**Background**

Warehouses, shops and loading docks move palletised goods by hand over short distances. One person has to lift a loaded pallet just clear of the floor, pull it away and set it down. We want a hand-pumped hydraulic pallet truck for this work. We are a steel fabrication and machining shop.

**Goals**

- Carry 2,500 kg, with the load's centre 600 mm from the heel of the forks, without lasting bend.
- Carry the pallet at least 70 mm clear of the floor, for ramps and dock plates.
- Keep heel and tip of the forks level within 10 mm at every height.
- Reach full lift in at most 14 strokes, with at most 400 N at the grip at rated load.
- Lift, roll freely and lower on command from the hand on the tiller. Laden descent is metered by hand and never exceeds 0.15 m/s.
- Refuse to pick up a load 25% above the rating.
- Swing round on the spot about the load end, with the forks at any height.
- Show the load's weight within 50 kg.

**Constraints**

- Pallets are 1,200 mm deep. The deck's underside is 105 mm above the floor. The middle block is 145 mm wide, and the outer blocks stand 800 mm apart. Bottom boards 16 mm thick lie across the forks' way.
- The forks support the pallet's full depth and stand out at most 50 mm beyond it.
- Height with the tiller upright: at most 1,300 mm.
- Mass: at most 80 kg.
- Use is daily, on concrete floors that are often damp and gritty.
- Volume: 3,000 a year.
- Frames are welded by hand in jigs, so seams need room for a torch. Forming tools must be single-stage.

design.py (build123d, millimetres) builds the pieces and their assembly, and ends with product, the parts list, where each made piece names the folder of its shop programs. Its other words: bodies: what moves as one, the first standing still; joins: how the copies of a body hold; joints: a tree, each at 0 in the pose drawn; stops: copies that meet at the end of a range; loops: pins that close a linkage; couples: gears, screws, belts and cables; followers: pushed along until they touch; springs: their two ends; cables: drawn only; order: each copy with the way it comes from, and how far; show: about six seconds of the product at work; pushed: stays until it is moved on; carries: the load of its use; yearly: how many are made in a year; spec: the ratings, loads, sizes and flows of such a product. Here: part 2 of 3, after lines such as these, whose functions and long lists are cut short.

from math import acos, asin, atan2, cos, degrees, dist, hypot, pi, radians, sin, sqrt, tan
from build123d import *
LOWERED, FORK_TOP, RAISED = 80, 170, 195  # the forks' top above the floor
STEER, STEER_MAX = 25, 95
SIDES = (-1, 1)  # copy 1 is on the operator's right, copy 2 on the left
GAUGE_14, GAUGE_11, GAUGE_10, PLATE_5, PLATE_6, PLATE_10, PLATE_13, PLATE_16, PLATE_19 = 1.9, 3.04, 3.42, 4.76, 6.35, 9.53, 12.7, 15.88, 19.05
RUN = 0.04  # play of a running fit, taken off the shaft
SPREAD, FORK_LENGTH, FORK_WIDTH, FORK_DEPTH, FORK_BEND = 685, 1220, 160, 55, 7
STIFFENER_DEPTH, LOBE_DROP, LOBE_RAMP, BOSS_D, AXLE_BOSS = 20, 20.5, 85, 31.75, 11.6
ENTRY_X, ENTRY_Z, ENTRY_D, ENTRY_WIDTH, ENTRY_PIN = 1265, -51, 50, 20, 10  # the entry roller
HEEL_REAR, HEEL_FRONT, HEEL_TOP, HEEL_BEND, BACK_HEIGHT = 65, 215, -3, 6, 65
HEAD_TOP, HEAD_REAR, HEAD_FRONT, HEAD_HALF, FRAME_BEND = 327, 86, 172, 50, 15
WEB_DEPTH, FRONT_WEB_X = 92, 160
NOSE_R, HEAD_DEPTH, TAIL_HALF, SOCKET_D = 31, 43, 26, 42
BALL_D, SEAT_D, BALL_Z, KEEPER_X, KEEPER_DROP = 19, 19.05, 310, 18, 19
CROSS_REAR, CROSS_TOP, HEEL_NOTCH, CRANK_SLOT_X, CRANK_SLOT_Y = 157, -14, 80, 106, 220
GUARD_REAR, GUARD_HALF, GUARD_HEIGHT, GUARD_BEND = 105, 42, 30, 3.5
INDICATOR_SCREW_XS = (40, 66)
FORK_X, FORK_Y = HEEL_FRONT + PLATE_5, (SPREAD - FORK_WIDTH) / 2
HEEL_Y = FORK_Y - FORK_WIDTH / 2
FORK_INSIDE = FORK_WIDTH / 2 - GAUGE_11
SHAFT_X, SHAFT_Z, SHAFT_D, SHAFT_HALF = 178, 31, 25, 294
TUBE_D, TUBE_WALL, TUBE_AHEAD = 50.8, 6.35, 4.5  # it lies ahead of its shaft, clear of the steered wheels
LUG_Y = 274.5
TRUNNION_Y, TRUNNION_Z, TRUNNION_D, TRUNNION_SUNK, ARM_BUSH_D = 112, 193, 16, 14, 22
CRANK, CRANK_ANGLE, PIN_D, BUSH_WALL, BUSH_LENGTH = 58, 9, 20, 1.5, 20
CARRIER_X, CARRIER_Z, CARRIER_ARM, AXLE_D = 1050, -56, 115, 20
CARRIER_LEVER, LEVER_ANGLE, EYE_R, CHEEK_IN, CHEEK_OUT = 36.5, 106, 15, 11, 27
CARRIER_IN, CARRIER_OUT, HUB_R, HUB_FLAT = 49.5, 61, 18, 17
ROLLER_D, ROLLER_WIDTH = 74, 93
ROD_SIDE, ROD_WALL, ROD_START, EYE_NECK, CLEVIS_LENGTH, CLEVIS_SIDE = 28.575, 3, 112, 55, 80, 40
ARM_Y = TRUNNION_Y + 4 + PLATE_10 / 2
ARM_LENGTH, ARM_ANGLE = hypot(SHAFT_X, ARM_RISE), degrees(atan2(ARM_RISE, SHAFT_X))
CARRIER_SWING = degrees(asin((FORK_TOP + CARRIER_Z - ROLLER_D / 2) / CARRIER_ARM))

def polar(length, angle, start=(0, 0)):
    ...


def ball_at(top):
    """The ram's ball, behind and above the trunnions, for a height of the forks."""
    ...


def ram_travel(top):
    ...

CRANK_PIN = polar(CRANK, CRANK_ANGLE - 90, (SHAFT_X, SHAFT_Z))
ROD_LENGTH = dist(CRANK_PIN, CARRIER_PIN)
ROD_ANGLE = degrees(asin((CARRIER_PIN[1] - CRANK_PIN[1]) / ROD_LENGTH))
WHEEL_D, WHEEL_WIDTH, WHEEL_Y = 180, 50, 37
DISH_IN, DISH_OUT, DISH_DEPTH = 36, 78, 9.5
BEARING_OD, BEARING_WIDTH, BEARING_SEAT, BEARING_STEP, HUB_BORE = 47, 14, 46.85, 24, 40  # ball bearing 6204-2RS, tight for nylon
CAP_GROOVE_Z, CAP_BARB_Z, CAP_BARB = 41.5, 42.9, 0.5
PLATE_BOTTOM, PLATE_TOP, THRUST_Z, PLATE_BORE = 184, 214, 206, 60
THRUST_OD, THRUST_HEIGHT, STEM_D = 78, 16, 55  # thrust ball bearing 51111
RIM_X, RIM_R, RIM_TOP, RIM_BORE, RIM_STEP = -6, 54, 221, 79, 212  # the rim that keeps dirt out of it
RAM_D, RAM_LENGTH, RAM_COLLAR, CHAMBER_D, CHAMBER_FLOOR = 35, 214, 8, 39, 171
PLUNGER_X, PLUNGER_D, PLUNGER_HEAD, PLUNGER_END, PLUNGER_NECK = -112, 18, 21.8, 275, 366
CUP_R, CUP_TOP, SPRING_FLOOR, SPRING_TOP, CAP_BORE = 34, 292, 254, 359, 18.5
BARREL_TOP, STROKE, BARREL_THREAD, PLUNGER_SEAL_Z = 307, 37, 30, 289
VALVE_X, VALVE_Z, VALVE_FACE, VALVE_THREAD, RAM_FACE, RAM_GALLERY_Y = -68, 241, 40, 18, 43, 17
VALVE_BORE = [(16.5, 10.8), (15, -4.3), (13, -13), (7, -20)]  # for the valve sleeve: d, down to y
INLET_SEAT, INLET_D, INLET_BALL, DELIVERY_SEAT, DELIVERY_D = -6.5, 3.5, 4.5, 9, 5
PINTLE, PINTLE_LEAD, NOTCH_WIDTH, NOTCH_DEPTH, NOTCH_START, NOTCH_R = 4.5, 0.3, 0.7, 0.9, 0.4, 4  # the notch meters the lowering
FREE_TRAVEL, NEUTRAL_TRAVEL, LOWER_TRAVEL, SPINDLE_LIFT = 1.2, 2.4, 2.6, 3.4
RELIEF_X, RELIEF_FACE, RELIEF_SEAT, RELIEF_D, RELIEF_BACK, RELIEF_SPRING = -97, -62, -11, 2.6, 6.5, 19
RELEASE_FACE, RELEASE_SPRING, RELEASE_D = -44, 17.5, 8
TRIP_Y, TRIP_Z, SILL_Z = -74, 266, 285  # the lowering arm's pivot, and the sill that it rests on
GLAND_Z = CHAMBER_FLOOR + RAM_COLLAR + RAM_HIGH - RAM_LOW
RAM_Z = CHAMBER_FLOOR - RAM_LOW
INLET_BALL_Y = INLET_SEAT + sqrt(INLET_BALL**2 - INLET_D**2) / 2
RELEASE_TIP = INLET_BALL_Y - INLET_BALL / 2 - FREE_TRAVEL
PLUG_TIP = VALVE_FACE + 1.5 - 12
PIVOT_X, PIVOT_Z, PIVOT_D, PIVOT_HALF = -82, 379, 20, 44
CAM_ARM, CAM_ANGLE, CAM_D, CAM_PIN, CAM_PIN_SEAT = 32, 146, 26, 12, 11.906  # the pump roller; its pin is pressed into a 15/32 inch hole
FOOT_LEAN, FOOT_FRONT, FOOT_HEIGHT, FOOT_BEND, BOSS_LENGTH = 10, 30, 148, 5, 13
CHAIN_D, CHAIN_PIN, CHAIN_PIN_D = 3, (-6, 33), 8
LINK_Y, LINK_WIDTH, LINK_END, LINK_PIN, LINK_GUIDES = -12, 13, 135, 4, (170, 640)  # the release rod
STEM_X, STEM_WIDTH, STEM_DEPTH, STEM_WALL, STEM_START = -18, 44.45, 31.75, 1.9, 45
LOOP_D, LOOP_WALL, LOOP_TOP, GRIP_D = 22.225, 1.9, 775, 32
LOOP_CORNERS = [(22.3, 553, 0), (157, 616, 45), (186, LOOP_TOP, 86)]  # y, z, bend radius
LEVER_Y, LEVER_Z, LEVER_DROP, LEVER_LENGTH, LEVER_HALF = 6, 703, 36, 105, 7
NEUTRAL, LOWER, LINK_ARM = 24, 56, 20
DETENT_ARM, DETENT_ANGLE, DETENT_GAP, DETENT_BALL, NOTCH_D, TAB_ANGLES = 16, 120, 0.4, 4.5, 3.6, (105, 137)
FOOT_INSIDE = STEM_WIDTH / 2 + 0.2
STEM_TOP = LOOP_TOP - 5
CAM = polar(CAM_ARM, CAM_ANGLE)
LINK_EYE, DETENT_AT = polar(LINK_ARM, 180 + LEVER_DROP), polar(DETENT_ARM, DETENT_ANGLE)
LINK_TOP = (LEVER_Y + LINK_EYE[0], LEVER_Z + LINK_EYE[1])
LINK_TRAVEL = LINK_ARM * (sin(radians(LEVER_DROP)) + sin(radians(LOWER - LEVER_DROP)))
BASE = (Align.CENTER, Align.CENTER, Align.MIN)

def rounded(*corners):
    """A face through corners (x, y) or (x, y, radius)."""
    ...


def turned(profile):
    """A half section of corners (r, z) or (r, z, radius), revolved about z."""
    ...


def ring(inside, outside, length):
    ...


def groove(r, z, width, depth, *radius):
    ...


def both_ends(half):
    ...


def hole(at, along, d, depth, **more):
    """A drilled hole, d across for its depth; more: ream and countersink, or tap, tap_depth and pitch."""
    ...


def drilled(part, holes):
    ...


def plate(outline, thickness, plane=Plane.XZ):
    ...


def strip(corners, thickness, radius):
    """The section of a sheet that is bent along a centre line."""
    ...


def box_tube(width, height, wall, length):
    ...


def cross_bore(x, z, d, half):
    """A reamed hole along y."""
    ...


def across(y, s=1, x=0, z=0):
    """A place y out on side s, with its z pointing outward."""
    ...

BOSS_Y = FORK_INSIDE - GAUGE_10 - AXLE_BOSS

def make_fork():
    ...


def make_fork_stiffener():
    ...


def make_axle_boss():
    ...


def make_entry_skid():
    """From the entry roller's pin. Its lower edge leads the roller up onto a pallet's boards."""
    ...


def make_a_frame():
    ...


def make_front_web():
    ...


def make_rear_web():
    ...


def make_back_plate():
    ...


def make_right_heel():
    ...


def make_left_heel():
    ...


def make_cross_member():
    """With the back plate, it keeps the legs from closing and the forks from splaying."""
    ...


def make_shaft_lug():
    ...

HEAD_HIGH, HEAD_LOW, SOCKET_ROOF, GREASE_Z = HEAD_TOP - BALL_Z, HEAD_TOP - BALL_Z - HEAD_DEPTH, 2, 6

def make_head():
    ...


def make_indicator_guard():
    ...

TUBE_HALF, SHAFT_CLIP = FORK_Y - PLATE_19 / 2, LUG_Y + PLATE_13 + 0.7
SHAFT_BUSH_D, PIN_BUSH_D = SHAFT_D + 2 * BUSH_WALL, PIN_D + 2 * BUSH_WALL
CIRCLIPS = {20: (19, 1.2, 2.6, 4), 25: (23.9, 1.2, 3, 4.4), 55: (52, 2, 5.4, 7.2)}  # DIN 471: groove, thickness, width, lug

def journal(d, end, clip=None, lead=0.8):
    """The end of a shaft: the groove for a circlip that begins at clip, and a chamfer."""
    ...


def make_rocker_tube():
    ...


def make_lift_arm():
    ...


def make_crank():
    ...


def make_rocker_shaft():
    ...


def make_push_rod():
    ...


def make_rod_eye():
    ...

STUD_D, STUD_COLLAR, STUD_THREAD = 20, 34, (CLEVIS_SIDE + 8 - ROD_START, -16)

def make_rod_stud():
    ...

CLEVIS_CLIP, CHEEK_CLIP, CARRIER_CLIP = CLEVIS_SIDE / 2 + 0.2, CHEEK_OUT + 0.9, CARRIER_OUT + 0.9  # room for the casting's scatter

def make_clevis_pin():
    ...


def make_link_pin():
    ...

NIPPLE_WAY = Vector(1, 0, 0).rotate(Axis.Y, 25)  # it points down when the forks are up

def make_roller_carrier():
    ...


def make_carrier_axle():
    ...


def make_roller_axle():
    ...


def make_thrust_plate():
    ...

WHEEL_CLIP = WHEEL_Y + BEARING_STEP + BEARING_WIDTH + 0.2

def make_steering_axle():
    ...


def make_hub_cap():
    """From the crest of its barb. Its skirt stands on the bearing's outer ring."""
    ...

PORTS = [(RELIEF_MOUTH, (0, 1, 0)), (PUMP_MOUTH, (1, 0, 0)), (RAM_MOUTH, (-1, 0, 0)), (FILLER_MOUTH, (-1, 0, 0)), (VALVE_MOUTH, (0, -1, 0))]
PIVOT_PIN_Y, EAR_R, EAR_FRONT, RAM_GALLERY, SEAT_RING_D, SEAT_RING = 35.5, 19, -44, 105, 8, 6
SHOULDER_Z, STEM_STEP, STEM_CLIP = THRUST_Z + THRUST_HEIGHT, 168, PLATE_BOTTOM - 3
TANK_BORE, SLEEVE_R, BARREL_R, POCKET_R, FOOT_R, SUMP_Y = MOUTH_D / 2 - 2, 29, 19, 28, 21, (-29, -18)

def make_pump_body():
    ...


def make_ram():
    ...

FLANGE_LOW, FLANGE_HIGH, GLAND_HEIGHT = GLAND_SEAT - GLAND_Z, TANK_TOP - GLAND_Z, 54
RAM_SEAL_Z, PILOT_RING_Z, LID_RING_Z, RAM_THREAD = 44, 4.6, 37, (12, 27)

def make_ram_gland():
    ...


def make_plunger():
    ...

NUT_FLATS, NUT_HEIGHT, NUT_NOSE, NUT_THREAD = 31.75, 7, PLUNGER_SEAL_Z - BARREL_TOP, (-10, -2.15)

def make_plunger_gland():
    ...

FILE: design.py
def make_spring_cap():
    bore, head, top = CAP_BORE / 2, PLUNGER_HEAD / 2, PLUNGER_NECK - SPRING_TOP
    return turned([(bore, -2), (19.5, -2), (19.5, 0), (26, 0), (26, 3), (13, top), (head, top), (bore, top - head + bore)])

SPRINGS = {  # wire, outside, active coils, free and fitted length
    "Pump spring": (6, 52, 7, 117, SPRING_TOP - SPRING_FLOOR), "Inlet spring": (0.3, 3.9, 9, 9.2, 8.05), "Delivery spring": (0.7, 7, 5, 13, 10.5),
    "Relief spring": (1.6, 8, 7, 23.7, RELIEF_SPRING), "Release spring": (1.3, 13, 4.5, 25, RELEASE_SPRING)}


def spring(name):
    wire, outside, _, _, fitted = SPRINGS[name]
    return ring(outside - 2 * wire, outside, fitted)


def make_pump_spring():
    return spring("Pump spring")


def make_inlet_spring():
    return spring("Inlet spring")


def make_delivery_spring():
    return spring("Delivery spring")


def make_relief_spring():
    return spring("Relief spring")


def make_release_spring():
    return spring("Release spring")


SLEEVE_END, SLEEVE_BORE, SLEEVE_RINGS = PLUG_TIP - 0.4, 8, (-9.5, 7)
SLEEVE_LANDS = [(VALVE_BORE[2][0] - RUN, VALVE_BORE[2][1], 4), (VALVE_BORE[1][0] - RUN, 4, 10)]  # d, from y, to y
SLEEVE_HOLES = [hole((7, 0, y), (-1, 0, 0), d, 14) for d, y in ((3, INLET_SEAT + 3.5), (4, DELIVERY_SEAT + 4.5))]  # from the plunger, to the ram
SPINDLE_BACK = PLUG_TIP - SPRINGS["Delivery spring"][4] - DELIVERY_SEAT
SPINDLE_HEAD, SPINDLE_GUIDE, GUIDE_LENGTH = 6.4, SLEEVE_BORE - 0.1, 2.5  # the guide runs in the sleeve, behind the hole to the ram
NOTCH_X, NOTCH_END = (DELIVERY_D - RUN) / 2 - NOTCH_DEPTH + NOTCH_R, -NOTCH_START - sqrt(NOTCH_DEPTH * (2 * NOTCH_R - NOTCH_DEPTH))  # its cutter's centre


def make_valve_sleeve():
    """Along y. It holds the seats of both valves, and comes out with them behind one plug."""
    lands = [corner for (d, start, end), y in zip(SLEEVE_LANDS, SLEEVE_RINGS) for corner in ((d / 2 - 0.5, start), (d / 2, start + 0.5), *groove(d / 2, y, 2, 1.18), (d / 2, end))]
    bore = [(SLEEVE_BORE / 2, SLEEVE_END), (SLEEVE_BORE / 2, DELIVERY_SEAT), (DELIVERY_D / 2, DELIVERY_SEAT), (DELIVERY_D / 2, INLET_SEAT), (INLET_D / 2, INLET_SEAT), (INLET_D / 2, lands[0][1])]
    return drilled(turned([*lands, (6, lands[-1][1]), (6, SLEEVE_END), *bore]), SLEEVE_HOLES)


def make_valve_spindle():
    """From its seat. The inlet ball lifts it by its nose; the further it lifts, the deeper the notch that the oil leaves by."""
    nose, tail, r = INLET_BALL_Y + INLET_BALL / 2 + NEUTRAL_TRAVEL - DELIVERY_SEAT, PLUG_TIP - SPINDLE_LIFT - DELIVERY_SEAT, (DELIVERY_D - RUN) / 2
    head, guide = SPINDLE_HEAD / 2, SPINDLE_GUIDE / 2
    with BuildPart() as spindle:
        add(turned([(0, nose), (1.3, nose), (1.3, -PINTLE), (r - PINTLE_LEAD, -PINTLE), (r, PINTLE_LEAD - PINTLE), (r, -RUN / 2), (head, head - DELIVERY_D / 2), (head, SPINDLE_BACK - GUIDE_LENGTH - guide + head),
                    (guide, SPINDLE_BACK - GUIDE_LENGTH), (guide, SPINDLE_BACK), (2.5, SPINDLE_BACK), (2.5, tail), (0, tail)]))
        with BuildSketch(Plane.XZ):
            SlotCenterPoint((NOTCH_X, -PINTLE), (NOTCH_X, NOTCH_END), 2 * NOTCH_R)
        extrude(amount=NOTCH_WIDTH / 2, both=True, mode=Mode.SUBTRACT)
    return spindle.part


SEAT_RING_FIT = SEAT_RING_D + 0.04


def make_relief_seat():
    r = SEAT_RING_FIT / 2
    return turned([(RELIEF_D / 2, 0), (r, 0), (r, 0.5 - SEAT_RING), (r - 0.5, -SEAT_RING), (RELIEF_D / 2, -SEAT_RING)])


def make_relief_valve():
    """From its seat."""
    seat = RELIEF_D / 2
    return turned([(0, 0.5 - seat), (0.5, 0.5 - seat), (3.8, 3.8 - seat), (3.8, RELIEF_BACK), (2.2, RELIEF_BACK), (2.2, RELIEF_BACK + 6), (0, RELIEF_BACK + 6)])


PIN_HEAD, PIN_RING_Z, PIN_NECK = RELEASE_FACE - RELEASE_SPRING - RELEASE_TIP, -31, -18


def make_release_pin():
    """From the tip of its needle, which lifts the inlet ball."""
    r = (RELEASE_D - RUN) / 2
    return turned([(0, PIN_HEAD - 3), (6.8, PIN_HEAD - 3), (6.8, PIN_HEAD), (r, PIN_HEAD), *groove(r, PIN_RING_Z, 2.65, 1.6), (r, PIN_NECK - 2), (2, PIN_NECK), (2, -13), (1.1, -11), (1.1, 0), (0, 0)])


HOOK = (-2 - TRIP_Y, SILL_Z + 5 - TRIP_Z)
TRIP_HOLES = [hole((-PLATE_10, 0, 0), (1, 0, 0), 6.1, 2 * PLATE_10), hole((0, -6, VALVE_Z - TRIP_Z), (0, 1, 0), 5, 16, tap=6, tap_depth=14), hole((0, HOOK[0], HOOK[1] + 6), (0, 0, -1), 4.5, 14)]


def make_lowering_arm():
    """At rest on the window's sill, it keeps the release pin in its bore."""
    low, (reach, high) = VALVE_Z - TRIP_Z - 8, HOOK
    outline = rounded((-6, low, 3), (6, low, 3), (6, -14, 8), (9, 0, 8), (9, high - 5, 12), (reach + 7, high - 5, 3), (reach + 7, high + 5, 3), (-7, high + 9, 26), (-9, 0, 8), (-6, -14, 8))
    return drilled(plate(outline, PLATE_10, Plane.YZ), TRIP_HOLES)


# ---------------------------------------------------------------- tiller
PIVOT_BUSH_D, FOOT_HALF = PIVOT_D + 2 * BUSH_WALL, FOOT_INSIDE + PLATE_5
FOOT_HOLES = [cross_bore(0, 0, PIVOT_BUSH_D, FOOT_HALF + 2), {**cross_bore(*CAM, CAM_PIN - 0.1, FOOT_HALF + 2), "ream": CAM_PIN_SEAT}, {**cross_bore(*CHAIN_PIN, CHAIN_PIN_D, FOOT_HALF + 2), "ream": CHAIN_PIN_D - 0.03}]


def foot_side():
    with BuildSketch() as side:
        add(rounded((FOOT_FRONT, -FOOT_FRONT * tan(radians(FOOT_LEAN))), (FOOT_FRONT, FOOT_HEIGHT), (-15, FOOT_HEIGHT, 4), (-38, 18, 14), (-12, -12), (0, 0)))
        Circle(17)
    return side.sketch


def make_tiller_foot():
    """When the tiller is upright, its whole lower edge stands flat on the pump's bridge."""
    web, side = FOOT_FRONT - PLATE_5 / 2, FOOT_INSIDE + PLATE_5 / 2
    with BuildPart() as foot:
        add(plate(strip([(-50, -side), (web, -side), (web, side), (-50, side)], PLATE_5, FOOT_BEND), 2 * FOOT_HEIGHT, Plane.XY))
        with BuildSketch(Plane.XZ):
            add(foot_side())
        extrude(amount=FOOT_HEIGHT, both=True, mode=Mode.INTERSECT)
    return drilled(Rot(0, -FOOT_LEAN, 0) * foot.part, FOOT_HOLES)


BOSS_HOLES = [hole((0, 0, BOSS_LENGTH + 1), (0, 0, -1), PIVOT_BUSH_D - 0.5, BOSS_LENGTH + 2, ream=PIVOT_BUSH_D)]


def make_pivot_boss():
    return ring(PIVOT_BUSH_D, BOSS_D, BOSS_LENGTH)


CHAIN_SLOPE = 45  # at this slope the tiller's swing changes the chain's length by less than 1
PIVOT_SHAFT_HOLES = [*[hole((*polar(-s * PIVOT_D / 2, CHAIN_SLOPE), 0), (*polar(s, CHAIN_SLOPE), 0), 8, PIVOT_D / 2 + 1, countersink=13) for s in SIDES],  # for the chain
                     hole((-PIVOT_D / 2, 0, PIVOT_PIN_Y), (1, 0, 0), 5, PIVOT_D)]


def make_pivot_shaft():
    return drilled(turned(both_ends(journal(PIVOT_D, PIVOT_HALF))), PIVOT_SHAFT_HOLES)


CAM_HALF = FOOT_INSIDE - 0.6


def make_pump_roller():
    bore = CAM_PIN / 2 + 1
    return turned(both_ends([(bore, CAM_HALF - 0.5), (bore + 0.5, CAM_HALF), (CAM_D / 2 - 1, CAM_HALF), (CAM_D / 2, CAM_HALF - 1)]))


def make_roller_pin():
    return turned(both_ends(journal(CAM_PIN, FOOT_HALF + 0.5)))


SLOT_WIDTH = 7
SLOT_ENDS = [LEVER_Z + (LEVER_Y + STEM_WIDTH / 2) * tan(radians(a)) + s * (LEVER_HALF / cos(radians(a)) - sqrt(SLOT_WIDTH**2 - PLATE_6**2) / 2) for s, a in zip(SIDES, (-LEVER_DROP, LOWER - LEVER_DROP))]
SLEEVE_D, SLEEVE_LENGTH = 14.287, (STEM_DEPTH - PLATE_6) / 2 - 0.05
STEM_HOLES = [hole((s * STEM_DEPTH / 2, *at), (-s, 0, 0), d, 2 * STEM_WALL) for s, at, d in (
    (-1, (LEVER_Y, LEVER_Z), 14.5), (1, (LEVER_Y, LEVER_Z), 6), (1, (LEVER_Y + DETENT_AT[0], LEVER_Z + DETENT_AT[1]), 10.5),  # sleeve, pin and weld nut
    *[(s, LINK_TOP, 8) for s in SIDES],  # for the punch that drives the release rod's pin, and the hollow anvil that backs the lever
    *[(s, (LINK_Y, z), LINK_PIN) for s in SIDES for z in LINK_GUIDES])]


def make_tiller_stem():
    with BuildPart() as stem:
        add(Pos(0, 0, STEM_START) * box_tube(STEM_DEPTH, STEM_WIDTH, STEM_WALL, STEM_TOP - STEM_START))
        with BuildSketch(Plane.XZ):
            with Locations((0, LOOP_TOP)):
                Circle(LOOP_D / 2 + 0.1)  # saddle for the loop
        extrude(amount=STEM_WIDTH, both=True, mode=Mode.SUBTRACT)
        with BuildSketch(Plane.XZ):
            SlotCenterPoint((0, sum(SLOT_ENDS) / 2), (0, SLOT_ENDS[0]), SLOT_WIDTH)
        extrude(amount=STEM_WIDTH, mode=Mode.SUBTRACT)
    return drilled(stem.part, STEM_HOLES)


def make_stem_cap():
    """One on each side of the loop shuts the stem's top, so that the grip can be moulded over it."""
    inner, outer = sqrt((LOOP_D / 2) ** 2 - (LOOP_TOP - STEM_TOP) ** 2) + 0.05, STEM_DEPTH / 2 - STEM_WALL - 0.05
    with BuildSketch() as cap:
        with Locations(((inner + outer) / 2, 0)):
            RectangleRounded(outer - inner, STEM_WIDTH - 2 * STEM_WALL - 0.1, 1)
    return plate(cap.sketch, GAUGE_14, Plane.XY.offset(-GAUGE_14 / 2))


def make_lever_sleeve():
    """It backs the finger lever against the detent."""
    return ring(6, SLEEVE_D, SLEEVE_LENGTH)

def loop_path():
    """Half the loop's centre line, from a little past its mitre up to the middle."""
    (y0, z0, _), (y1, z1, low), (y2, z2, high) = LOOP_CORNERS
    start = Vector(0, y0, z0) - Vector(0, y1 - y0, z1 - z0).normalized() * 7
    with BuildLine() as path:
        FilletPolyline(start, (0, y1, z1), (0, y2, z2), (0, 0, z2), radius=(low, high))
    return path.wire()


def swept(outside, inside):
    path = loop_path()
    with BuildPart() as half:
        with BuildSketch(Plane(path @ 0, z_dir=path % 0)):
            Circle(outside / 2)
            if inside:
                Circle(inside / 2, mode=Mode.SUBTRACT)
        sweep(path=path)
    return half.part


LOOP_VENT = polar(40, degrees(atan2(LOOP_CORNERS[1][1] - LOOP_CORNERS[0][1], LOOP_CORNERS[1][0] - LOOP_CORNERS[0][0])), LOOP_CORNERS[0])
LOOP_HOLES = [hole((LOOP_D / 2, s * LOOP_VENT[0], LOOP_VENT[1]), (-1, 0, 0), 5.5, LOOP_D) for s in SIDES]  # weld vents, which also hold it on the mill


def make_tiller_loop():
    with BuildPart() as loop:
        add(swept(LOOP_D, LOOP_D - 2 * LOOP_WALL))
        mirror(about=Plane.XZ)
        with Locations((0, 0, LOOP_CORNERS[0][1])):
            Box(2 * LOOP_D, 2 * LOOP_CORNERS[0][0], 3 * LOOP_D, mode=Mode.SUBTRACT)
    return drilled(loop.part, LOOP_HOLES)


def grip_outside():
    path = loop_path()
    side = path.edges().filter_by(GeomType.LINE).sort_by(Axis.Z)[1]
    with BuildPart() as grip:
        add(swept(GRIP_D, 0))
        split(bisect_by=Plane(side @ 0.2, z_dir=side % 0.2))
        mirror(about=Plane.XZ)
    return grip.part.solids().sort_by(Axis.Z)[-1]


def grip_insert():
    """The welded tiller, as the grip's mould closes on it."""
    with BuildPart() as insert:
        add(swept(LOOP_D, 0))
        mirror(about=Plane.XZ)
        with BuildSketch(Plane.XY.offset(STEM_TOP)):
            RectangleRounded(STEM_DEPTH, STEM_WIDTH, 1.5 * STEM_WALL)
        extrude(amount=-60)
    return insert.part


def make_grip():
    with BuildPart() as grip:
        add(grip_outside())
        add(grip_insert(), mode=Mode.SUBTRACT)
    return grip.part


LEVER_HOLES = [hole((-PLATE_6, *at), (1, 0, 0), d, 2 * PLATE_6) for at, d in (((0, 0), 6.1), (LINK_EYE, LINK_PIN), (DETENT_AT, NOTCH_D))]


def make_finger_lever():
    """The detent sits in the tab's notch for lifting, and behind its edge for neutral. Beyond that the lever is free, and springs back."""
    with BuildSketch() as lever:
        add(Rot(0, 0, 180 + LEVER_DROP) * rounded((0, -LEVER_HALF), (75, -LEVER_HALF, 60), (LEVER_LENGTH + 4, 3, 3.5), (LEVER_LENGTH + 2, 12, 3.5), (75, LEVER_HALF, 60), (0, LEVER_HALF)))
        Circle(11)
        add(rounded((0, 0), *[(*polar(DETENT_ARM + 5.5, angle), 1.5) for angle in TAB_ANGLES]))
    return drilled(plate(lever.sketch, PLATE_6, Plane.YZ), LEVER_HOLES)


def make_release_rod():
    """It hangs from the finger lever's pin by a cross slot, slides on two pins in the stem, and carries the chain."""
    slot = LINK_PIN + 0.4
    with BuildSketch() as link:
        SlotCenterPoint((0, (LINK_END + LINK_TOP[1]) / 2), (0, LINK_END), LINK_WIDTH)
        SlotCenterPoint((0, LINK_TOP[1] - 0.2), (2.2, LINK_TOP[1] - 0.2), slot, mode=Mode.SUBTRACT)
        for z in LINK_GUIDES:
            SlotCenterPoint((0, z - LINK_TRAVEL / 2), (0, z + 2), slot, mode=Mode.SUBTRACT)
        with Locations((0, LINK_END)):
            Circle(slot / 2, mode=Mode.SUBTRACT)
    return plate(link.sketch, GAUGE_14, Plane.YZ)


# ---------------------------------------------------------------- bought parts
def load_roller():
    end, seat = ROLLER_WIDTH / 2, BEARING_SEAT / 2
    half = [(HUB_BORE / 2, end - BEARING_WIDTH), (seat, end - BEARING_WIDTH), (seat, end - 1), (seat + 1, end), (ROLLER_D / 2, end, 3)]
    return turned(both_ends(half))


def steering_wheel():
    seat = BEARING_SEAT / 2
    with BuildPart() as wheel:
        add(turned([(seat + 1, 0), (WHEEL_D / 2, 0, 4), (WHEEL_D / 2, WHEEL_WIDTH, 4), (seat + 1, WHEEL_WIDTH), (seat, WHEEL_WIDTH - 1), *groove(seat, CAP_GROOVE_Z, 4, -CAP_BARB - 0.2)[::-1],
                    (seat, BEARING_STEP), (HUB_BORE / 2, BEARING_STEP), (HUB_BORE / 2, BEARING_WIDTH), (seat, BEARING_WIDTH), (seat, 1)]))
        with BuildSketch(Plane.XZ):
            with Locations(*[((DISH_IN + DISH_OUT) / 2, z) for z in (0, WHEEL_WIDTH)]):
                SlotOverall(DISH_OUT - DISH_IN, 2 * DISH_DEPTH)
        revolve(axis=Axis.Z, mode=Mode.SUBTRACT)
    return wheel.part


def hexagon(flats, height, bore=0):
    with BuildPart() as nut:
        with BuildSketch():
            RegularPolygon(flats / 2, 6, major_radius=False)
            if bore:
                Circle(bore / 2, mode=Mode.SUBTRACT)
        extrude(amount=height)
    return nut.part


def socketed(profile, key, depth):
    """A screw with a hexagon socket in its top face."""
    with BuildPart() as screw:
        add(turned(profile))
        add(Pos(0, 0, max(c[1] for c in profile) - depth) * hexagon(key, depth), mode=Mode.SUBTRACT)
    return screw.part


def set_screw(d, length):
    return socketed([(0, -length), (d / 2 - 0.6, -length), (d / 2, 0.6 - length), (d / 2, 0), (0, 0)], d / 2, 0.39 * length)


def screw_plug(d, collar, height, key):
    r = d / 2
    return socketed([(0, -12), (r - 1, -12), (r, -11), (r, -2.25), (r - 1.2, -2.25), (r - 1.2, 0), (collar / 2, 0), (collar / 2, height - 0.5), (collar / 2 - 0.5, height), (0, height)], key, 7)


def seal_lip(d, web):
    """The rubber of a bonded seal for a thread d."""
    r, w = d / 2 + 0.35, web / 2 - d / 2 - 0.36
    return turned([(r + a * w, z) for a, z in ((0, 0.45), (0.25, -0.22), (0.5, -0.22), (1, 0), (1, 1.5), (0.5, 1.72), (0.25, 1.72), (0, 1.05))])


def circlip(d):
    groove, thickness, width, lug = CIRCLIPS[d]
    with BuildPart() as clip:
        with BuildSketch():
            with Locations((0, 0.2 * width)):
                Circle(groove / 2 + 0.8 * width)
            Rectangle(2.8 * lug, groove / 2 + 0.8 * lug, align=(Align.CENTER, Align.MAX))
            Circle(groove / 2, mode=Mode.SUBTRACT)
            Rectangle(0.9 * lug, d, align=(Align.CENTER, Align.MAX), mode=Mode.SUBTRACT)
        extrude(amount=thickness)
    return clip.part


def spring_pin(d, length):
    with BuildPart() as pin:
        add(turned(both_ends([(0.3 * d, length / 2), (0.4 * d, length / 2), (d / 2, length / 2 - d / 5)])))
        Box(0.12 * d, d, length, align=(Align.CENTER, Align.MAX, Align.CENTER), mode=Mode.SUBTRACT)
    return pin.part


def dowel(d, length):
    return turned(both_ends([(d / 2 + 0.007, length / 2 - 1), (d / 2 - 0.5, length / 2), (0, length / 2)]))


def bush(bore, outside, length):
    return turned([(bore / 2, 0), (outside / 2 - 0.35, 0), (outside / 2, 1), (outside / 2, length - 1), (outside / 2 - 0.35, length), (bore / 2, length)])


def u_cup(rod, groove, height):
    """Its heel lies on z = 0 and its lips open upward; they press on rod and groove."""
    r, w = rod / 2, (groove - rod) / 2
    return turned([(r + a * w, b * height) for a, b in ((0.04, 0), (0.96, 0), (1, 0.4), (1.1, 0.82), (0.95, 1), (0.7, 1), (0.5, 0.7), (0.3, 1), (0.05, 1), (-0.1, 0.82), (0, 0.4))])


def wiper(rod, seat, height):
    return turned([(rod / 2 + 1, 0), (seat / 2, 0), (seat / 2, height), (rod / 2 + 1, height), (rod / 2, height), (rod / 2, height - 1)])


def o_ring(bore, cord):
    return Solid.make_torus((bore + cord) / 2, cord / 2)


THRUST_BALL, THRUST_PITCH = 8.731, (STEM_D + THRUST_OD) / 4


def thrust_washer(bore, outside):
    with BuildPart() as washer:
        add(ring(bore, outside, (THRUST_HEIGHT - 0.55 * THRUST_BALL) / 2))
        with Locations((0, 0, THRUST_HEIGHT / 2 + 0.02 * THRUST_BALL - 0.02)):
            Torus(THRUST_PITCH, 0.52 * THRUST_BALL, mode=Mode.SUBTRACT)
    return washer.part


def thrust_balls():
    with BuildPart() as balls:
        add(Pos(0, 0, -1.5) * ring(2 * THRUST_PITCH - 10.1, 2 * THRUST_PITCH + 10.1, 3))
        with PolarLocations(THRUST_PITCH, 21):
            Sphere(THRUST_BALL / 2)
    return balls.part


def clevis():
    """DIN 71752 G 20 x 40, along z from its pin."""
    half = CLEVIS_SIDE / 2
    with BuildPart() as fork:
        add(plate(rounded((-half, -25, 19), (half, -25, 19), (half, 50), (-half, 50)), CLEVIS_SIDE))
        Box(2 * CLEVIS_SIDE, half + 0.6, 2 * CLEVIS_SIDE, mode=Mode.SUBTRACT)
        add(Pos(0, 0, 50) * ring(STUD_D, 34, CLEVIS_LENGTH - 50))
        Cylinder(STUD_D / 2, CLEVIS_LENGTH, align=BASE, mode=Mode.SUBTRACT)
        Cylinder(PIN_D / 2, CLEVIS_SIDE, rotation=(90, 0, 0), mode=Mode.SUBTRACT)
    return fork.part


def weld_nut():
    with BuildPart() as nut:
        add(hexagon(14, 6.5, 8))
        add(Pos(0, 0, -0.9) * ring(8, 10.45, 0.9))
    return nut.part


def grease_nipple():
    with BuildPart() as nipple:
        add(turned([(0, -5.5), (2.4, -5.5), (3, -4.9), (3, 3), (2.45, 4.4), (2.45, 5.8), (3.25, 6.8), (3.25, 7.9), (1.6, 10.5), (1, 10.5), (1, 10), (0, 10)]))
        add(Rot(0, 0, 30) * hexagon(7, 3))
        add(Solid.make_cylinder(1.25, 8.5, Plane.XY.offset(-5.5)), mode=Mode.SUBTRACT)
        with Locations((0, 0, 9.6)):
            Sphere(0.9)
    return nipple.part


BALL_OUT = 1.5 - DETENT_BALL / 2


def ball_plunger():
    with BuildPart() as body:
        add(turned([(0, -18), (3.36, -18), (4, -17.36), (4, -0.64), (3.36, 0), (2.22, 0), (2.22, -0.27), (2.3, -0.27), (2.3, -11.07), (0, -11.07)]))
        add(Pos(0, 0, -18) * hexagon(4, 3.2), mode=Mode.SUBTRACT)
    return body.part


def plunger_ball():
    with BuildPart() as ball:
        with Locations((0, 0, BALL_OUT)):
            Sphere(DETENT_BALL / 2)
    return ball.part


def load_indicator():
    """It reads the strain of the head between its two screws."""
    half, front, deck = GUARD_HALF - GAUGE_11 - 2.5, HEAD_FRONT - GAUGE_11 - 2, 26
    with BuildPart() as unit:
        with BuildSketch():
            add(rounded((18, -half, 30), (front, -half, 5), (front, half, 5), (18, half, 30)))
        extrude(amount=deck)
        fillet(unit.edges().group_by(Axis.Z)[-1], 4)
        add(plate(rounded((76, deck - 4), (front - 5, deck - 4), (front - 5, deck + 17, 10), (120, deck + 17, 15), (76, deck + 3, 2)), 2 * half - 10))
        with BuildSketch(Plane((98, 0, deck + 10), (0, 1, 0), (-14, 0, 44))):  # display
            RectangleRounded(46, 24, 2)
        extrude(amount=1.5, both=True, mode=Mode.SUBTRACT)
        with Locations((53, -18, deck), (53, 18, deck)):  # on and zero
            Cylinder(6, 3)
        with Locations(*[(x, 0, deck) for x in INDICATOR_SCREW_XS]):
            CounterBoreHole(2.75, 5, 6)
    return unit.part


FRAME = Pos(0, 0, FORK_TOP)
ROCKER = FRAME * Pos(SHAFT_X, 0, SHAFT_Z)
RODS = [FRAME * Pos(CRANK_PIN[0], s * FORK_Y, CRANK_PIN[1]) * Rot(0, -ROD_ANGLE, 0) for s in SIDES]
CARRIERS = [FRAME * Pos(CARRIER_X, s * FORK_Y, CARRIER_Z) * Rot(0, CARRIER_SWING, 0) for s in SIDES]
ROLLERS = [c * Pos(CARRIER_ARM, 0, 0) for c in CARRIERS]
PUMP = Rot(0, 0, STEER)
WHEELS = [PUMP * across(WHEEL_Y, s, 0, WHEEL_D / 2) for s in SIDES]
VALVE = PUMP * Pos(VALVE_X, 0, VALVE_Z)
TRIP = PUMP * Pos(VALVE_X, TRIP_Y, TRIP_Z)
TILLER = PUMP * Pos(PIVOT_X, 0, PIVOT_Z)
STEM = TILLER * Pos(STEM_X, 0, 0)
LEVER = STEM * Pos(0, LEVER_Y, LEVER_Z)
DETENT = LEVER * Pos(PLATE_6 / 2 + DETENT_GAP, *DETENT_AT) * Rot(0, -90, 0)
LINK = STEM * Pos(PLATE_6 / 2 + 0.2 + GAUGE_14 / 2, LINK_Y, 0)
RELIEF = PUMP * across(-RELIEF_SEAT, -1, RELIEF_X, VALVE_Z)
ENTRIES = [FRAME * Pos(ENTRY_X, s * FORK_Y, ENTRY_Z) for s in SIDES]
AXLES = [FRAME * Pos(CARRIER_X, s * FORK_Y, CARRIER_Z) for s in SIDES]
FORWARD, DOWN = Rot(0, 90, 0), Rot(180, 0, 0)
INLET_SPRING_Y = DELIVERY_SEAT - PINTLE - SPRINGS["Inlet spring"][4]
SCREW_TIP = RELEASE_TIP + PIN_HEAD - 3 - TRIP_Y

if __name__ == "__main__":
    fork, stiffener, lug, axle_boss, skid = make_fork(), make_fork_stiffener(), make_shaft_lug(), make_axle_boss(), make_entry_skid()
    arm, crank, rod, eye, stud, rod_clevis = make_lift_arm(), make_crank(), make_push_rod(), make_rod_eye(), make_rod_stud(), clevis()
    clevis_pin, link_pin, carrier, carrier_axle, roller_axle = make_clevis_pin(), make_link_pin(), make_roller_carrier(), make_carrier_axle(), make_roller_axle()
    roller, wheel, hub_cap, boss = load_roller(), steering_wheel(), make_hub_cap(), make_pivot_boss()
    clip_20, pin_6, link_bush, nipple = circlip(20), spring_pin(6, 32), bush(PIN_D, PIN_BUSH_D, BUSH_LENGTH), grease_nipple()
    inner, outer = ring(AXLE_D, 28.6, BEARING_WIDTH), ring(29.2, BEARING_OD, BEARING_WIDTH)
    bearings = [r * across(ROLLER_WIDTH / 2 - BEARING_WIDTH, s) for r in ROLLERS for s in SIDES] + [w * Pos(0, 0, z) for w in WHEELS for z in (0, BEARING_STEP)]
    ports = [PUMP * Plane(at, z_dir=-Vector(inward)).location for at, inward in PORTS]
    arm_bush = turned([(8.02, 0), (14, 0), (14, 3), (ARM_BUSH_D / 2 - 0.02, 3), (ARM_BUSH_D / 2 - 0.02, 16), (8.02, 16)])
    trunnion = socketed([(0, -18), (5, -18), (6, -17), (6, -4), (4.8, -4), (4.8, 0), (TRUNNION_D / 2 - 0.01, 0), (TRUNNION_D / 2 - 0.01, 30.25), (12, 30.25), (12, 39.25), (11, 40.25), (0, 40.25)], 8, 6.6)
    shaft_bush = turned([(SHAFT_D / 2, -BUSH_LENGTH), (SHAFT_BUSH_D / 2 - 0.2, -BUSH_LENGTH), (SHAFT_BUSH_D / 2, 0.6 - BUSH_LENGTH), (SHAFT_BUSH_D / 2, 0), (17.5, 0), (17.5, BUSH_WALL), (SHAFT_D / 2, BUSH_WALL, 1.3)])
    plug = screw_plug(12, 17, 3, 6)
    entry_roller = turned(both_ends([(ENTRY_PIN / 2 + 0.25, ENTRY_WIDTH / 2), (ENTRY_D / 2, ENTRY_WIDTH / 2, 3)]))
    grooved_pin = turned([(0, -10), (1.5, -10), (2, -8.8), (2, 0), (3.5, 0), (3.5, 2.4, 2.3), (0, 2.4)])
    cap_screw = socketed([(0, -30), (1.9, -30), (2.5, -29.4), (2.5, 0), (4.25, 0), (4.25, 4.6), (3.85, 5), (0, 5)], 4, 2.75)
    assembly = Compound(children=[
        *[FRAME * Pos(FORK_X, s * FORK_Y, 0) * fork for s in SIDES],  # Fork
        *[FRAME * Pos(FORK_X, s * FORK_Y + t * (FORK_INSIDE - GAUGE_10 / 2), 0) * stiffener for s in SIDES for t in SIDES],  # Fork stiffener
        *[a * across(BOSS_Y, s) * Rot(0, 0, 90 - 90 * s) * axle_boss for a in AXLES for s in SIDES],  # Axle boss
        *[e * Pos(0, s * (ENTRY_WIDTH + 1 + GAUGE_10) / 2, 0) * skid for e in ENTRIES for s in SIDES],  # Entry skid
        *[e * across(0) * entry_roller for e in ENTRIES],  # Entry roller
        *[e * across(0) * spring_pin(ENTRY_PIN, 32) for e in ENTRIES],  # Entry pin
        FRAME * Pos(HEEL_FRONT, 0, 0) * make_back_plate(),  # Back plate-1
        FRAME * make_a_frame(),  # A frame-1
        FRAME * Pos(HEAD_REAR, 0, 0) * make_rear_web(),  # Rear web-1
        FRAME * Pos(FRONT_WEB_X, 0, 0) * make_front_web(),  # Front web-1
        FRAME * Pos(0, 0, BALL_Z) * make_head(),  # Head-1
        FRAME * Pos(HEEL_REAR, -HEEL_Y, (HEEL_TOP - FORK_DEPTH) / 2) * make_right_heel(),  # Right heel-1
        FRAME * Pos(HEEL_REAR, HEEL_Y, (HEEL_TOP - FORK_DEPTH) / 2) * make_left_heel(),  # Left heel-1
        FRAME * Pos(0, 0, CROSS_TOP) * make_cross_member(),  # Cross member-1
        *[ROCKER * Pos(0, s * (LUG_Y + PLATE_13 / 2), 0) * lug for s in SIDES],  # Shaft lug
        FRAME * Pos(GUARD_REAR, 0, HEAD_TOP) * make_indicator_guard(),  # Indicator guard-1
        FRAME * Pos(0, 0, HEAD_TOP) * load_indicator(),  # Load indicator-1
        *[FRAME * Pos(x, 0, HEAD_TOP + 20) * cap_screw for x in INDICATOR_SCREW_XS],  # Indicator screw
        FRAME * across(0, 1, KEEPER_X, BALL_Z - KEEPER_DROP) * spring_pin(6, 60),  # Ram keeper pin-1
        *[place * nipple for place in (*[c * Plane(NIPPLE_WAY * HUB_R, z_dir=NIPPLE_WAY).location for c in CARRIERS], FRAME * across(NOSE_R - 0.5, -1, 0, BALL_Z + GREASE_Z), Pos(RIM_X - RIM_R + 0.4, 0, THRUST_Z + THRUST_HEIGHT / 2) * Rot(0, -90, 0))],  # Grease nipple
        *[ROCKER * across(FORK_Y + PLATE_19 / 2, s) * shaft_bush for s in SIDES],  # Shaft bush

        ROCKER * across(0, 1, *polar(TUBE_AHEAD, ARM_ANGLE)) * make_rocker_tube(),  # Rocker tube-1
        ROCKER * across(0) * make_rocker_shaft(),  # Rocker shaft-1
        *[ROCKER * across(SHAFT_CLIP, s) * circlip(SHAFT_D) for s in SIDES],  # Shaft circlip
        *[ROCKER * Pos(0, s * ARM_Y, 0) * Rot(0, -ARM_ANGLE, 0) * arm for s in SIDES],  # Lift arm
        *[ROCKER * Pos(0, s * FORK_Y, 0) * Rot(0, -CRANK_ANGLE, 0) * Rot(0, 0, 90 - 90 * s) * crank for s in SIDES],  # Crank
        *[r * across(-BUSH_LENGTH / 2) * link_bush for r in RODS],  # Crank bush
        *[r * across(-BUSH_LENGTH / 2, 1, ROD_LENGTH) * link_bush for r in RODS],  # Eye bush
        *[c * across(CARRIER_OUT - 0.5 - BUSH_LENGTH, s) * link_bush for c in CARRIERS for s in SIDES],  # Carrier bush
        *[r * FORWARD * rod_clevis for r in RODS],  # Clevis
        *[r * Pos(CLEVIS_LENGTH, 0, 0) * FORWARD * hexagon(30, 10, STUD_D) for r in RODS],  # Rod lock nut
        *[r * Pos(ROD_START, 0, 0) * FORWARD * stud for r in RODS],  # Rod stud
        *[r * Pos(ROD_START, 0, 0) * FORWARD * rod for r in RODS],  # Push rod
        *[r * Pos(ROD_LENGTH, 0, 0) * eye for r in RODS],  # Rod eye
        *[r * across(0) * clevis_pin for r in RODS],  # Clevis pin
        *[r * Pos(ROD_LENGTH, 0, 0) * across(0) * link_pin for r in RODS],  # Link pin
        *[r * across(y, s, x) * Rot(0, 0, 90) * clip_20 for x, y in ((0, CLEVIS_CLIP), (ROD_LENGTH, CHEEK_CLIP)) for r in RODS for s in SIDES],  # Pin circlip
        *[c * carrier for c in CARRIERS],  # Roller carrier
        *[a * Rot(0, 0, 90 - 90 * s) * across(0) * carrier_axle for a, s in zip(AXLES, SIDES)],  # Carrier axle
        *[a * Pos(0, s * (BOSS_Y + AXLE_BOSS / 2), 0) * spring_pin(5, 32) for a, s in zip(AXLES, SIDES)],  # Carrier pin
        *[r * across(0) * roller_axle for r in ROLLERS],  # Roller axle
        *[r * across(0) * roller for r in ROLLERS],  # Load roller
        *[r * across(ROLLER_WIDTH / 2, s) * ring(AXLE_D + 0.1, 28, 2) for r in ROLLERS for s in SIDES],  # Roller shim
        *[place * inner for place in bearings],  # Bearing inner ring
        *[place * outer for place in bearings],  # Bearing outer ring
        *[place * clip_20 for place in [r * across(CARRIER_CLIP, s) for r in ROLLERS for s in SIDES] + [w * Pos(0, 0, WHEEL_CLIP - WHEEL_Y) for w in WHEELS]],  # Axle circlip
        Pos(0, 0, 0) * make_thrust_plate(),  # Thrust plate-1
        *[across(TRUNNION_Y - TRUNNION_SUNK, s, 0, TRUNNION_Z) * trunnion for s in SIDES],  # Trunnion screw
        *[across(TRUNNION_Y + 0.1, s, 0, TRUNNION_Z) * arm_bush for s in SIDES],  # Arm bush
        Pos(0, 0, PLATE_BOTTOM + 1) * bush(STEM_D + RUN, PLATE_BORE, 20),  # Stem bush-1
        Pos(0, 0, THRUST_Z) * thrust_washer(STEM_D + 2, THRUST_OD),  # Thrust housing washer-1
        Pos(0, 0, THRUST_Z + THRUST_HEIGHT / 2) * thrust_balls(),  # Thrust balls-1
        Pos(0, 0, SHOULDER_Z) * DOWN * thrust_washer(STEM_D, THRUST_OD - 0.2),  # Thrust shaft washer-1
        PUMP * Pos(0, 0, STEM_CLIP) * Rot(0, 0, 90) * circlip(STEM_D),  # Stem circlip-1
        PUMP * make_pump_body(),  # Pump body-1
        PUMP * across(0, 1, 0, WHEEL_D / 2) * make_steering_axle(),  # Steering axle-1
        PUMP * Pos(FOOT_R - 16, 0, WHEEL_D / 2) * FORWARD * pin_6,  # Axle pin-1
        *[w * wheel for w in WHEELS],  # Steering wheel
        *[w * Pos(0, 0, CAP_BARB_Z) * hub_cap for w in WHEELS],  # Hub cap
        PUMP * Pos(0, 0, RAM_Z) * make_ram(),  # Ram-1
        FRAME * Pos(0, 0, BALL_Z) * Sphere(BALL_D / 2),  # Ram ball-1
        PUMP * Pos(0, 0, GLAND_Z) * make_ram_gland(),  # Ram gland-1
        Pos(0, 0, GLAND_Z + RAM_SEAL_Z) * DOWN * u_cup(RAM_D, RAM_D + 10, 7),  # Ram seal-1
        Pos(0, 0, GLAND_Z + GLAND_HEIGHT - 5) * wiper(RAM_D, RAM_D + 10, 5),  # Ram wiper-1
        Pos(0, 0, GLAND_Z + PILOT_RING_Z) * o_ring(39.5, 2.5),  # Gland O ring-1
        Pos(0, 0, GLAND_Z + LID_RING_Z) * o_ring(84.5, 3),  # Tank O ring-1
        PUMP * Pos(PLUNGER_X, 0, PLUNGER_END) * make_plunger(),  # Plunger-1
        PUMP * Pos(PLUNGER_X, 0, BARREL_TOP) * make_plunger_gland(),  # Plunger gland-1
        PUMP * Pos(PLUNGER_X, 0, PLUNGER_SEAL_Z) * DOWN * u_cup(PLUNGER_D, PLUNGER_D + 8, 5),  # Plunger seal-1
        PUMP * Pos(PLUNGER_X, 0, BARREL_TOP + NUT_HEIGHT - 4) * wiper(PLUNGER_D, PLUNGER_D + 8, 4),  # Plunger wiper-1
        PUMP * Pos(PLUNGER_X, 0, SPRING_TOP) * make_spring_cap(),  # Spring cap-1
        PUMP * Pos(PLUNGER_X, 0, SPRING_FLOOR) * make_pump_spring(),  # Pump spring-1
        VALVE * across(0) * make_valve_sleeve(),  # Valve sleeve-1
        VALVE * across(SLEEVE_RINGS[0]) * o_ring(10.5, 1.5),  # Nose O ring-1
        VALVE * across(SLEEVE_RINGS[1]) * o_ring(12.5, 1.5),  # Collar O ring-1
        VALVE * across(INLET_BALL_Y) * Sphere(INLET_BALL / 2),  # Inlet ball-1
        VALVE * across(INLET_SPRING_Y) * make_inlet_spring(),  # Inlet spring-1
        VALVE * across(DELIVERY_SEAT) * make_valve_spindle(),  # Valve spindle-1
        VALVE * across(DELIVERY_SEAT + SPINDLE_BACK) * make_delivery_spring(),  # Delivery spring-1
        ports[4] * ring(21.33, 26, 1.5),  # Valve seal ring-1
        ports[4] * seal_lip(VALVE_THREAD, 21.33),  # Valve seal lip-1
        ports[4] * Pos(0, 0, 1.5) * screw_plug(VALVE_THREAD, 23, 4, 8),  # Valve plug-1
        RELIEF * make_relief_seat(),  # Relief seat-1
        RELIEF * make_relief_valve(),  # Relief valve-1
        RELIEF * Pos(0, 0, RELIEF_BACK) * make_relief_spring(),  # Relief spring-1
        RELIEF * Pos(0, 0, RELIEF_BACK + RELIEF_SPRING + 10) * set_screw(10, 10),  # Relief screw-1
        *[place * ring(14.61, 18, 1.5) for place in ports[:4]],  # Plug seal ring
        *[place * seal_lip(12, 14.61) for place in ports[:4]],  # Plug seal lip
        *[place * Pos(0, 0, 1.5) * plug for place in ports[:3]],  # Screw plug
        ports[3] * Pos(0, 0, 1.5) * (plug - Cylinder(0.75, 30)),  # Breather plug-1
        VALVE * across(RELEASE_TIP) * make_release_pin(),  # Release pin-1
        VALVE * across(RELEASE_TIP + PIN_RING_Z) * o_ring(4.5, 2),  # Release O ring-1
        VALVE * across(RELEASE_TIP + PIN_HEAD) * make_release_spring(),  # Release spring-1
        TRIP * make_lowering_arm(),  # Lowering arm-1
        TRIP * across(20 - SCREW_TIP, -1, 0, VALVE_Z - TRIP_Z) * set_screw(6, 20),  # Neutral screw-1
        TRIP * across(6, -1, 0, VALVE_Z - TRIP_Z) * hexagon(10, 3.2, 6),  # Neutral lock nut-1
        *[place * FORWARD * pin_6 for place in (TRIP, LEVER)],  # Lever pin
        TILLER * across(0) * make_pivot_shaft(),  # Pivot shaft-1
        TILLER * Pos(0, PIVOT_PIN_Y, 0) * FORWARD * spring_pin(5, 28),  # Pivot pin-1
        TILLER * across(0, 1, *CHAIN_PIN) * dowel(CHAIN_PIN_D, 55),  # Chain pin-1
        TILLER * make_tiller_foot(),  # Tiller foot-1
        *[TILLER * across(FOOT_INSIDE - BOSS_LENGTH, s) * boss for s in SIDES],  # Pivot boss
        *[TILLER * across(FOOT_HALF - 15.5, s) * bush(PIVOT_D, PIVOT_BUSH_D, 15) for s in SIDES],  # Pivot bush
        TILLER * across(0, 1, *CAM) * make_pump_roller(),  # Pump roller-1
        *[TILLER * across(CAM_HALF - 15.5, s, *CAM) * bush(CAM_PIN, CAM_PIN + 2, 15) for s in SIDES],  # Roller bush
        TILLER * across(0, 1, *CAM) * make_roller_pin(),  # Roller pin-1
        STEM * make_tiller_stem(),  # Tiller stem-1
        STEM * make_tiller_loop(),  # Tiller loop-1
        *[STEM * Pos(0, 0, STEM_TOP) * Rot(0, 0, 90 - 90 * s) * make_stem_cap() for s in SIDES],  # Stem cap
        STEM * make_grip(),  # Grip-1
        LEVER * Pos(-STEM_DEPTH / 2, 0, 0) * FORWARD * make_lever_sleeve(),  # Lever sleeve-1
        LEVER * make_finger_lever(),  # Finger lever-1
        LINK * make_release_rod(),  # Release rod-1
        LEVER * Pos(PLATE_6 / 2 + GAUGE_14 + 0.5, *LINK_EYE) * FORWARD * grooved_pin,  # Release rod pin-1
        *[STEM * Pos(0, LINK_Y, z) * FORWARD * spring_pin(LINK_PIN, 32) for z in LINK_GUIDES],  # Guide pin
        LEVER * Pos(STEM_DEPTH / 2, *DETENT_AT) * FORWARD * weld_nut(),  # Detent weld nut-1
        DETENT * ball_plunger(),  # Detent body-1
        DETENT * Pos(0, 0, DETENT_GAP - sqrt(DETENT_BALL**2 - NOTCH_D**2) / 2 - BALL_OUT) * plunger_ball(),  # Detent ball-1
    ])


# ---------------------------------------------------------------- the product
CREAM, BLACK, NYLON, ZINC, STEEL = "#f1f0d2 paint", "#1c1c1c paint", "#e9eab4 plastic", "zinc steel", "steel"
S235, S355, S690, IRON, FREE = "mild steel S235", "structural steel S355", "structural steel S690", "ductile iron", "free-cutting steel 11SMnPb30"
ALLOY = "alloy steel 42CrMo4"  # the bar is bought quenched and tempered
MADE = [
    (S355, BLACK, ["Fork", "Fork stiffener", "Axle boss", "Entry skid", "Rocker tube", "Lift arm", "Push rod", "Rod eye"]),
    (S690, BLACK, ["Back plate", "Crank"]),  # S355 would yield at the cranks' pin bores, and leave the back plate's arches only 6% in hand
    (S355, CREAM, ["A frame", "Rear web", "Front web", "Head", "Shaft lug", "Right heel", "Left heel", "Cross member"]),
    (S235, CREAM, ["Indicator guard"]),
    (ALLOY, BLACK, ["Rod stud"]),
    (S235, BLACK, ["Tiller foot", "Pivot boss", "Tiller stem", "Tiller loop", "Stem cap", "Lever sleeve", "Finger lever"]),
    (S235, ZINC, ["Lowering arm", "Release rod"]),
    (ALLOY, "black zinc plated steel", ["Rocker shaft", "Clevis pin", "Link pin", "Carrier axle", "Roller axle", "Steering axle", "Pivot shaft", "Roller pin"]),
    (ALLOY, STEEL, ["Pump roller", "Valve sleeve", "Valve spindle", "Relief seat", "Relief valve"]),
    (ALLOY, "chrome", ["Plunger"]),
    ("steel C45", "chrome", ["Ram"]),
    (IRON, BLACK, ["Roller carrier", "Thrust plate"]),
    (IRON, ZINC, ["Pump body", "Ram gland"]),
    (FREE, ZINC, ["Spring cap"]),
    ("stainless steel 420", "stainless steel", ["Release pin"]),
    ("brass C360", "brass", ["Plunger gland"]),
    ("spring steel", ZINC, ["Pump spring"]),
    ("spring steel", "blackened steel", ["Inlet spring", "Delivery spring", "Relief spring", "Release spring"]),
    ("PP", "black plastic", ["Hub cap"]),
    ("TPE", "black rubber", ["Grip"])]


def bought(name, finish=ZINC, material="steel", **more):
    return dict(bought=name, finish=finish, material=material, **more)


def thread(male, d, pitch, start, end, x=0):
    return [{"male": male, "d": d, "pitch": pitch, "from": [x, 0, start], "to": [x, 0, end]}]


def rubber(name, material="rubber NBR"):
    return bought(name, "black rubber", material)


def copies(name, *numbers):
    return [f"{name}-{n}" for n in numbers or (1,)]


def one(*names):
    return [f"{name}-1" for name in names]


def two(*names):
    return [f"{name}-{n}" for name in names for n in (1, 2)]


def point(place, x=0, y=0, z=0):
    return [round(v, 3) for v in (place * Pos(x, y, z)).position]


def way(place, x=0, y=0, z=0):
    return [round(v, 5) for v in (place * Pos(x, y, z)).position - place.position]


def joint(name, kind, on, place, axis, **more):
    return {"name": name, "type": kind, "on": on, "moves": name, "at": point(place), "axis": way(place, *axis), **more}


def seated(name, place, fixed, moving):
    return {"copy": f"{name}-1", "from": [fixed, point(place)], "to": [moving, point(place, z=SPRINGS[name][4])]}


def tip_rise(top):
    """How far the linkage holds the forks higher over the load rollers than at the heel."""
    swing = degrees(asin((top + SHAFT_Z - TRUNNION_Z) / ARM_LENGTH)) - ARM_ANGLE
    x, z = polar(CRANK, CRANK_ANGLE - 90 + swing, (SHAFT_X - CARRIER_X, SHAFT_Z - CARRIER_Z))
    lever = atan2(z, x) - acos((x**2 + z**2 + CARRIER_LEVER**2 - ROD_LENGTH**2) / (2 * CARRIER_LEVER * hypot(x, z)))
    return CARRIER_ARM * sin(radians(LEVER_ANGLE) - lever) + ROLLER_D / 2 - CARRIER_Z - top


def lean(top):
    """The pump rocks back on its wheels as the lift arms swing."""
    return round(degrees(atan2(*ball_at(top)) + tip_rise(top) / (CARRIER_X + CARRIER_ARM)), 2)


def forks_at(top):
    return {"ram": ram_travel(top), "plate": lean(top)}


def put(what, side, travel, place=Pos(), **more):
    """A step of assembly: a copy, a @group or a list of copies comes from a side of a place."""
    return {"put": [what] if isinstance(what, str) else what, "from": way(place, *side), "travel": travel, **more}


def group(name, first, *steps):
    return {"group": name, "steps": [{"put": [first]}, *steps]}


def joined(how, piece, *others):
    return [[piece, other, how] for other in others]

def side_groups(n, s):
    """What is built aside, once for each side of the truck."""
    pair, wheel_pair = (2 * n - 1, 2 * n), (2 * n + 3, 2 * n + 4)
    rod, wheel = RODS[n - 1], WHEELS[n - 1]

    def each(name, numbers, travel):
        return [put(f"{name}-{k}", (0, t, 0), travel) for k, t in zip(numbers, SIDES)]

    def bearing(k):
        return [f"Bearing inner ring-{k}", f"Bearing outer ring-{k}"]

    return [group(f"fork {n}", f"Fork-{n}", put(copies("Fork stiffener", *pair), BELOW, 80), put(copies("Axle boss", *pair), BELOW, 50), put(copies("Entry skid", *pair), BELOW, 90)),
            group(f"carrier {n}", f"Roller carrier-{n}", *each("Carrier bush", pair, 30), put(f"Grease nipple-{n}", NIPPLE_WAY, 15, CARRIERS[n - 1])),
            group(f"roller {n}", f"Load roller-{n}", *[put(bearing(k), (0, t, 0), 20) for k, t in zip(pair, SIDES)]),
            group(f"rod {n}", f"Push rod-{n}", put(f"Rod eye-{n}", X, 30, rod), put(f"Rod stud-{n}", REAR, 30, rod), put(f"Eye bush-{n}", Y, 25), put(f"Rod lock nut-{n}", REAR, 55, rod), put(f"Clevis-{n}", REAR, 45, rod),
                  put(f"@carrier {n}", (1, 0, -0.4), 60), put(f"Link pin-{n}", Y, 100), *each("Pin circlip", wheel_pair, 10),
                  put(f"@roller {n}", BELOW, 100), put(copies("Roller shim", *pair), BELOW, 60), put(f"Roller axle-{n}", Y, 150), *each("Axle circlip", pair, 10)),
            group(f"wheel {n}", f"Steering wheel-{n}", put(bearing(wheel_pair[0]), BELOW, 20, wheel), put(bearing(wheel_pair[1]), Z, 35, wheel))]
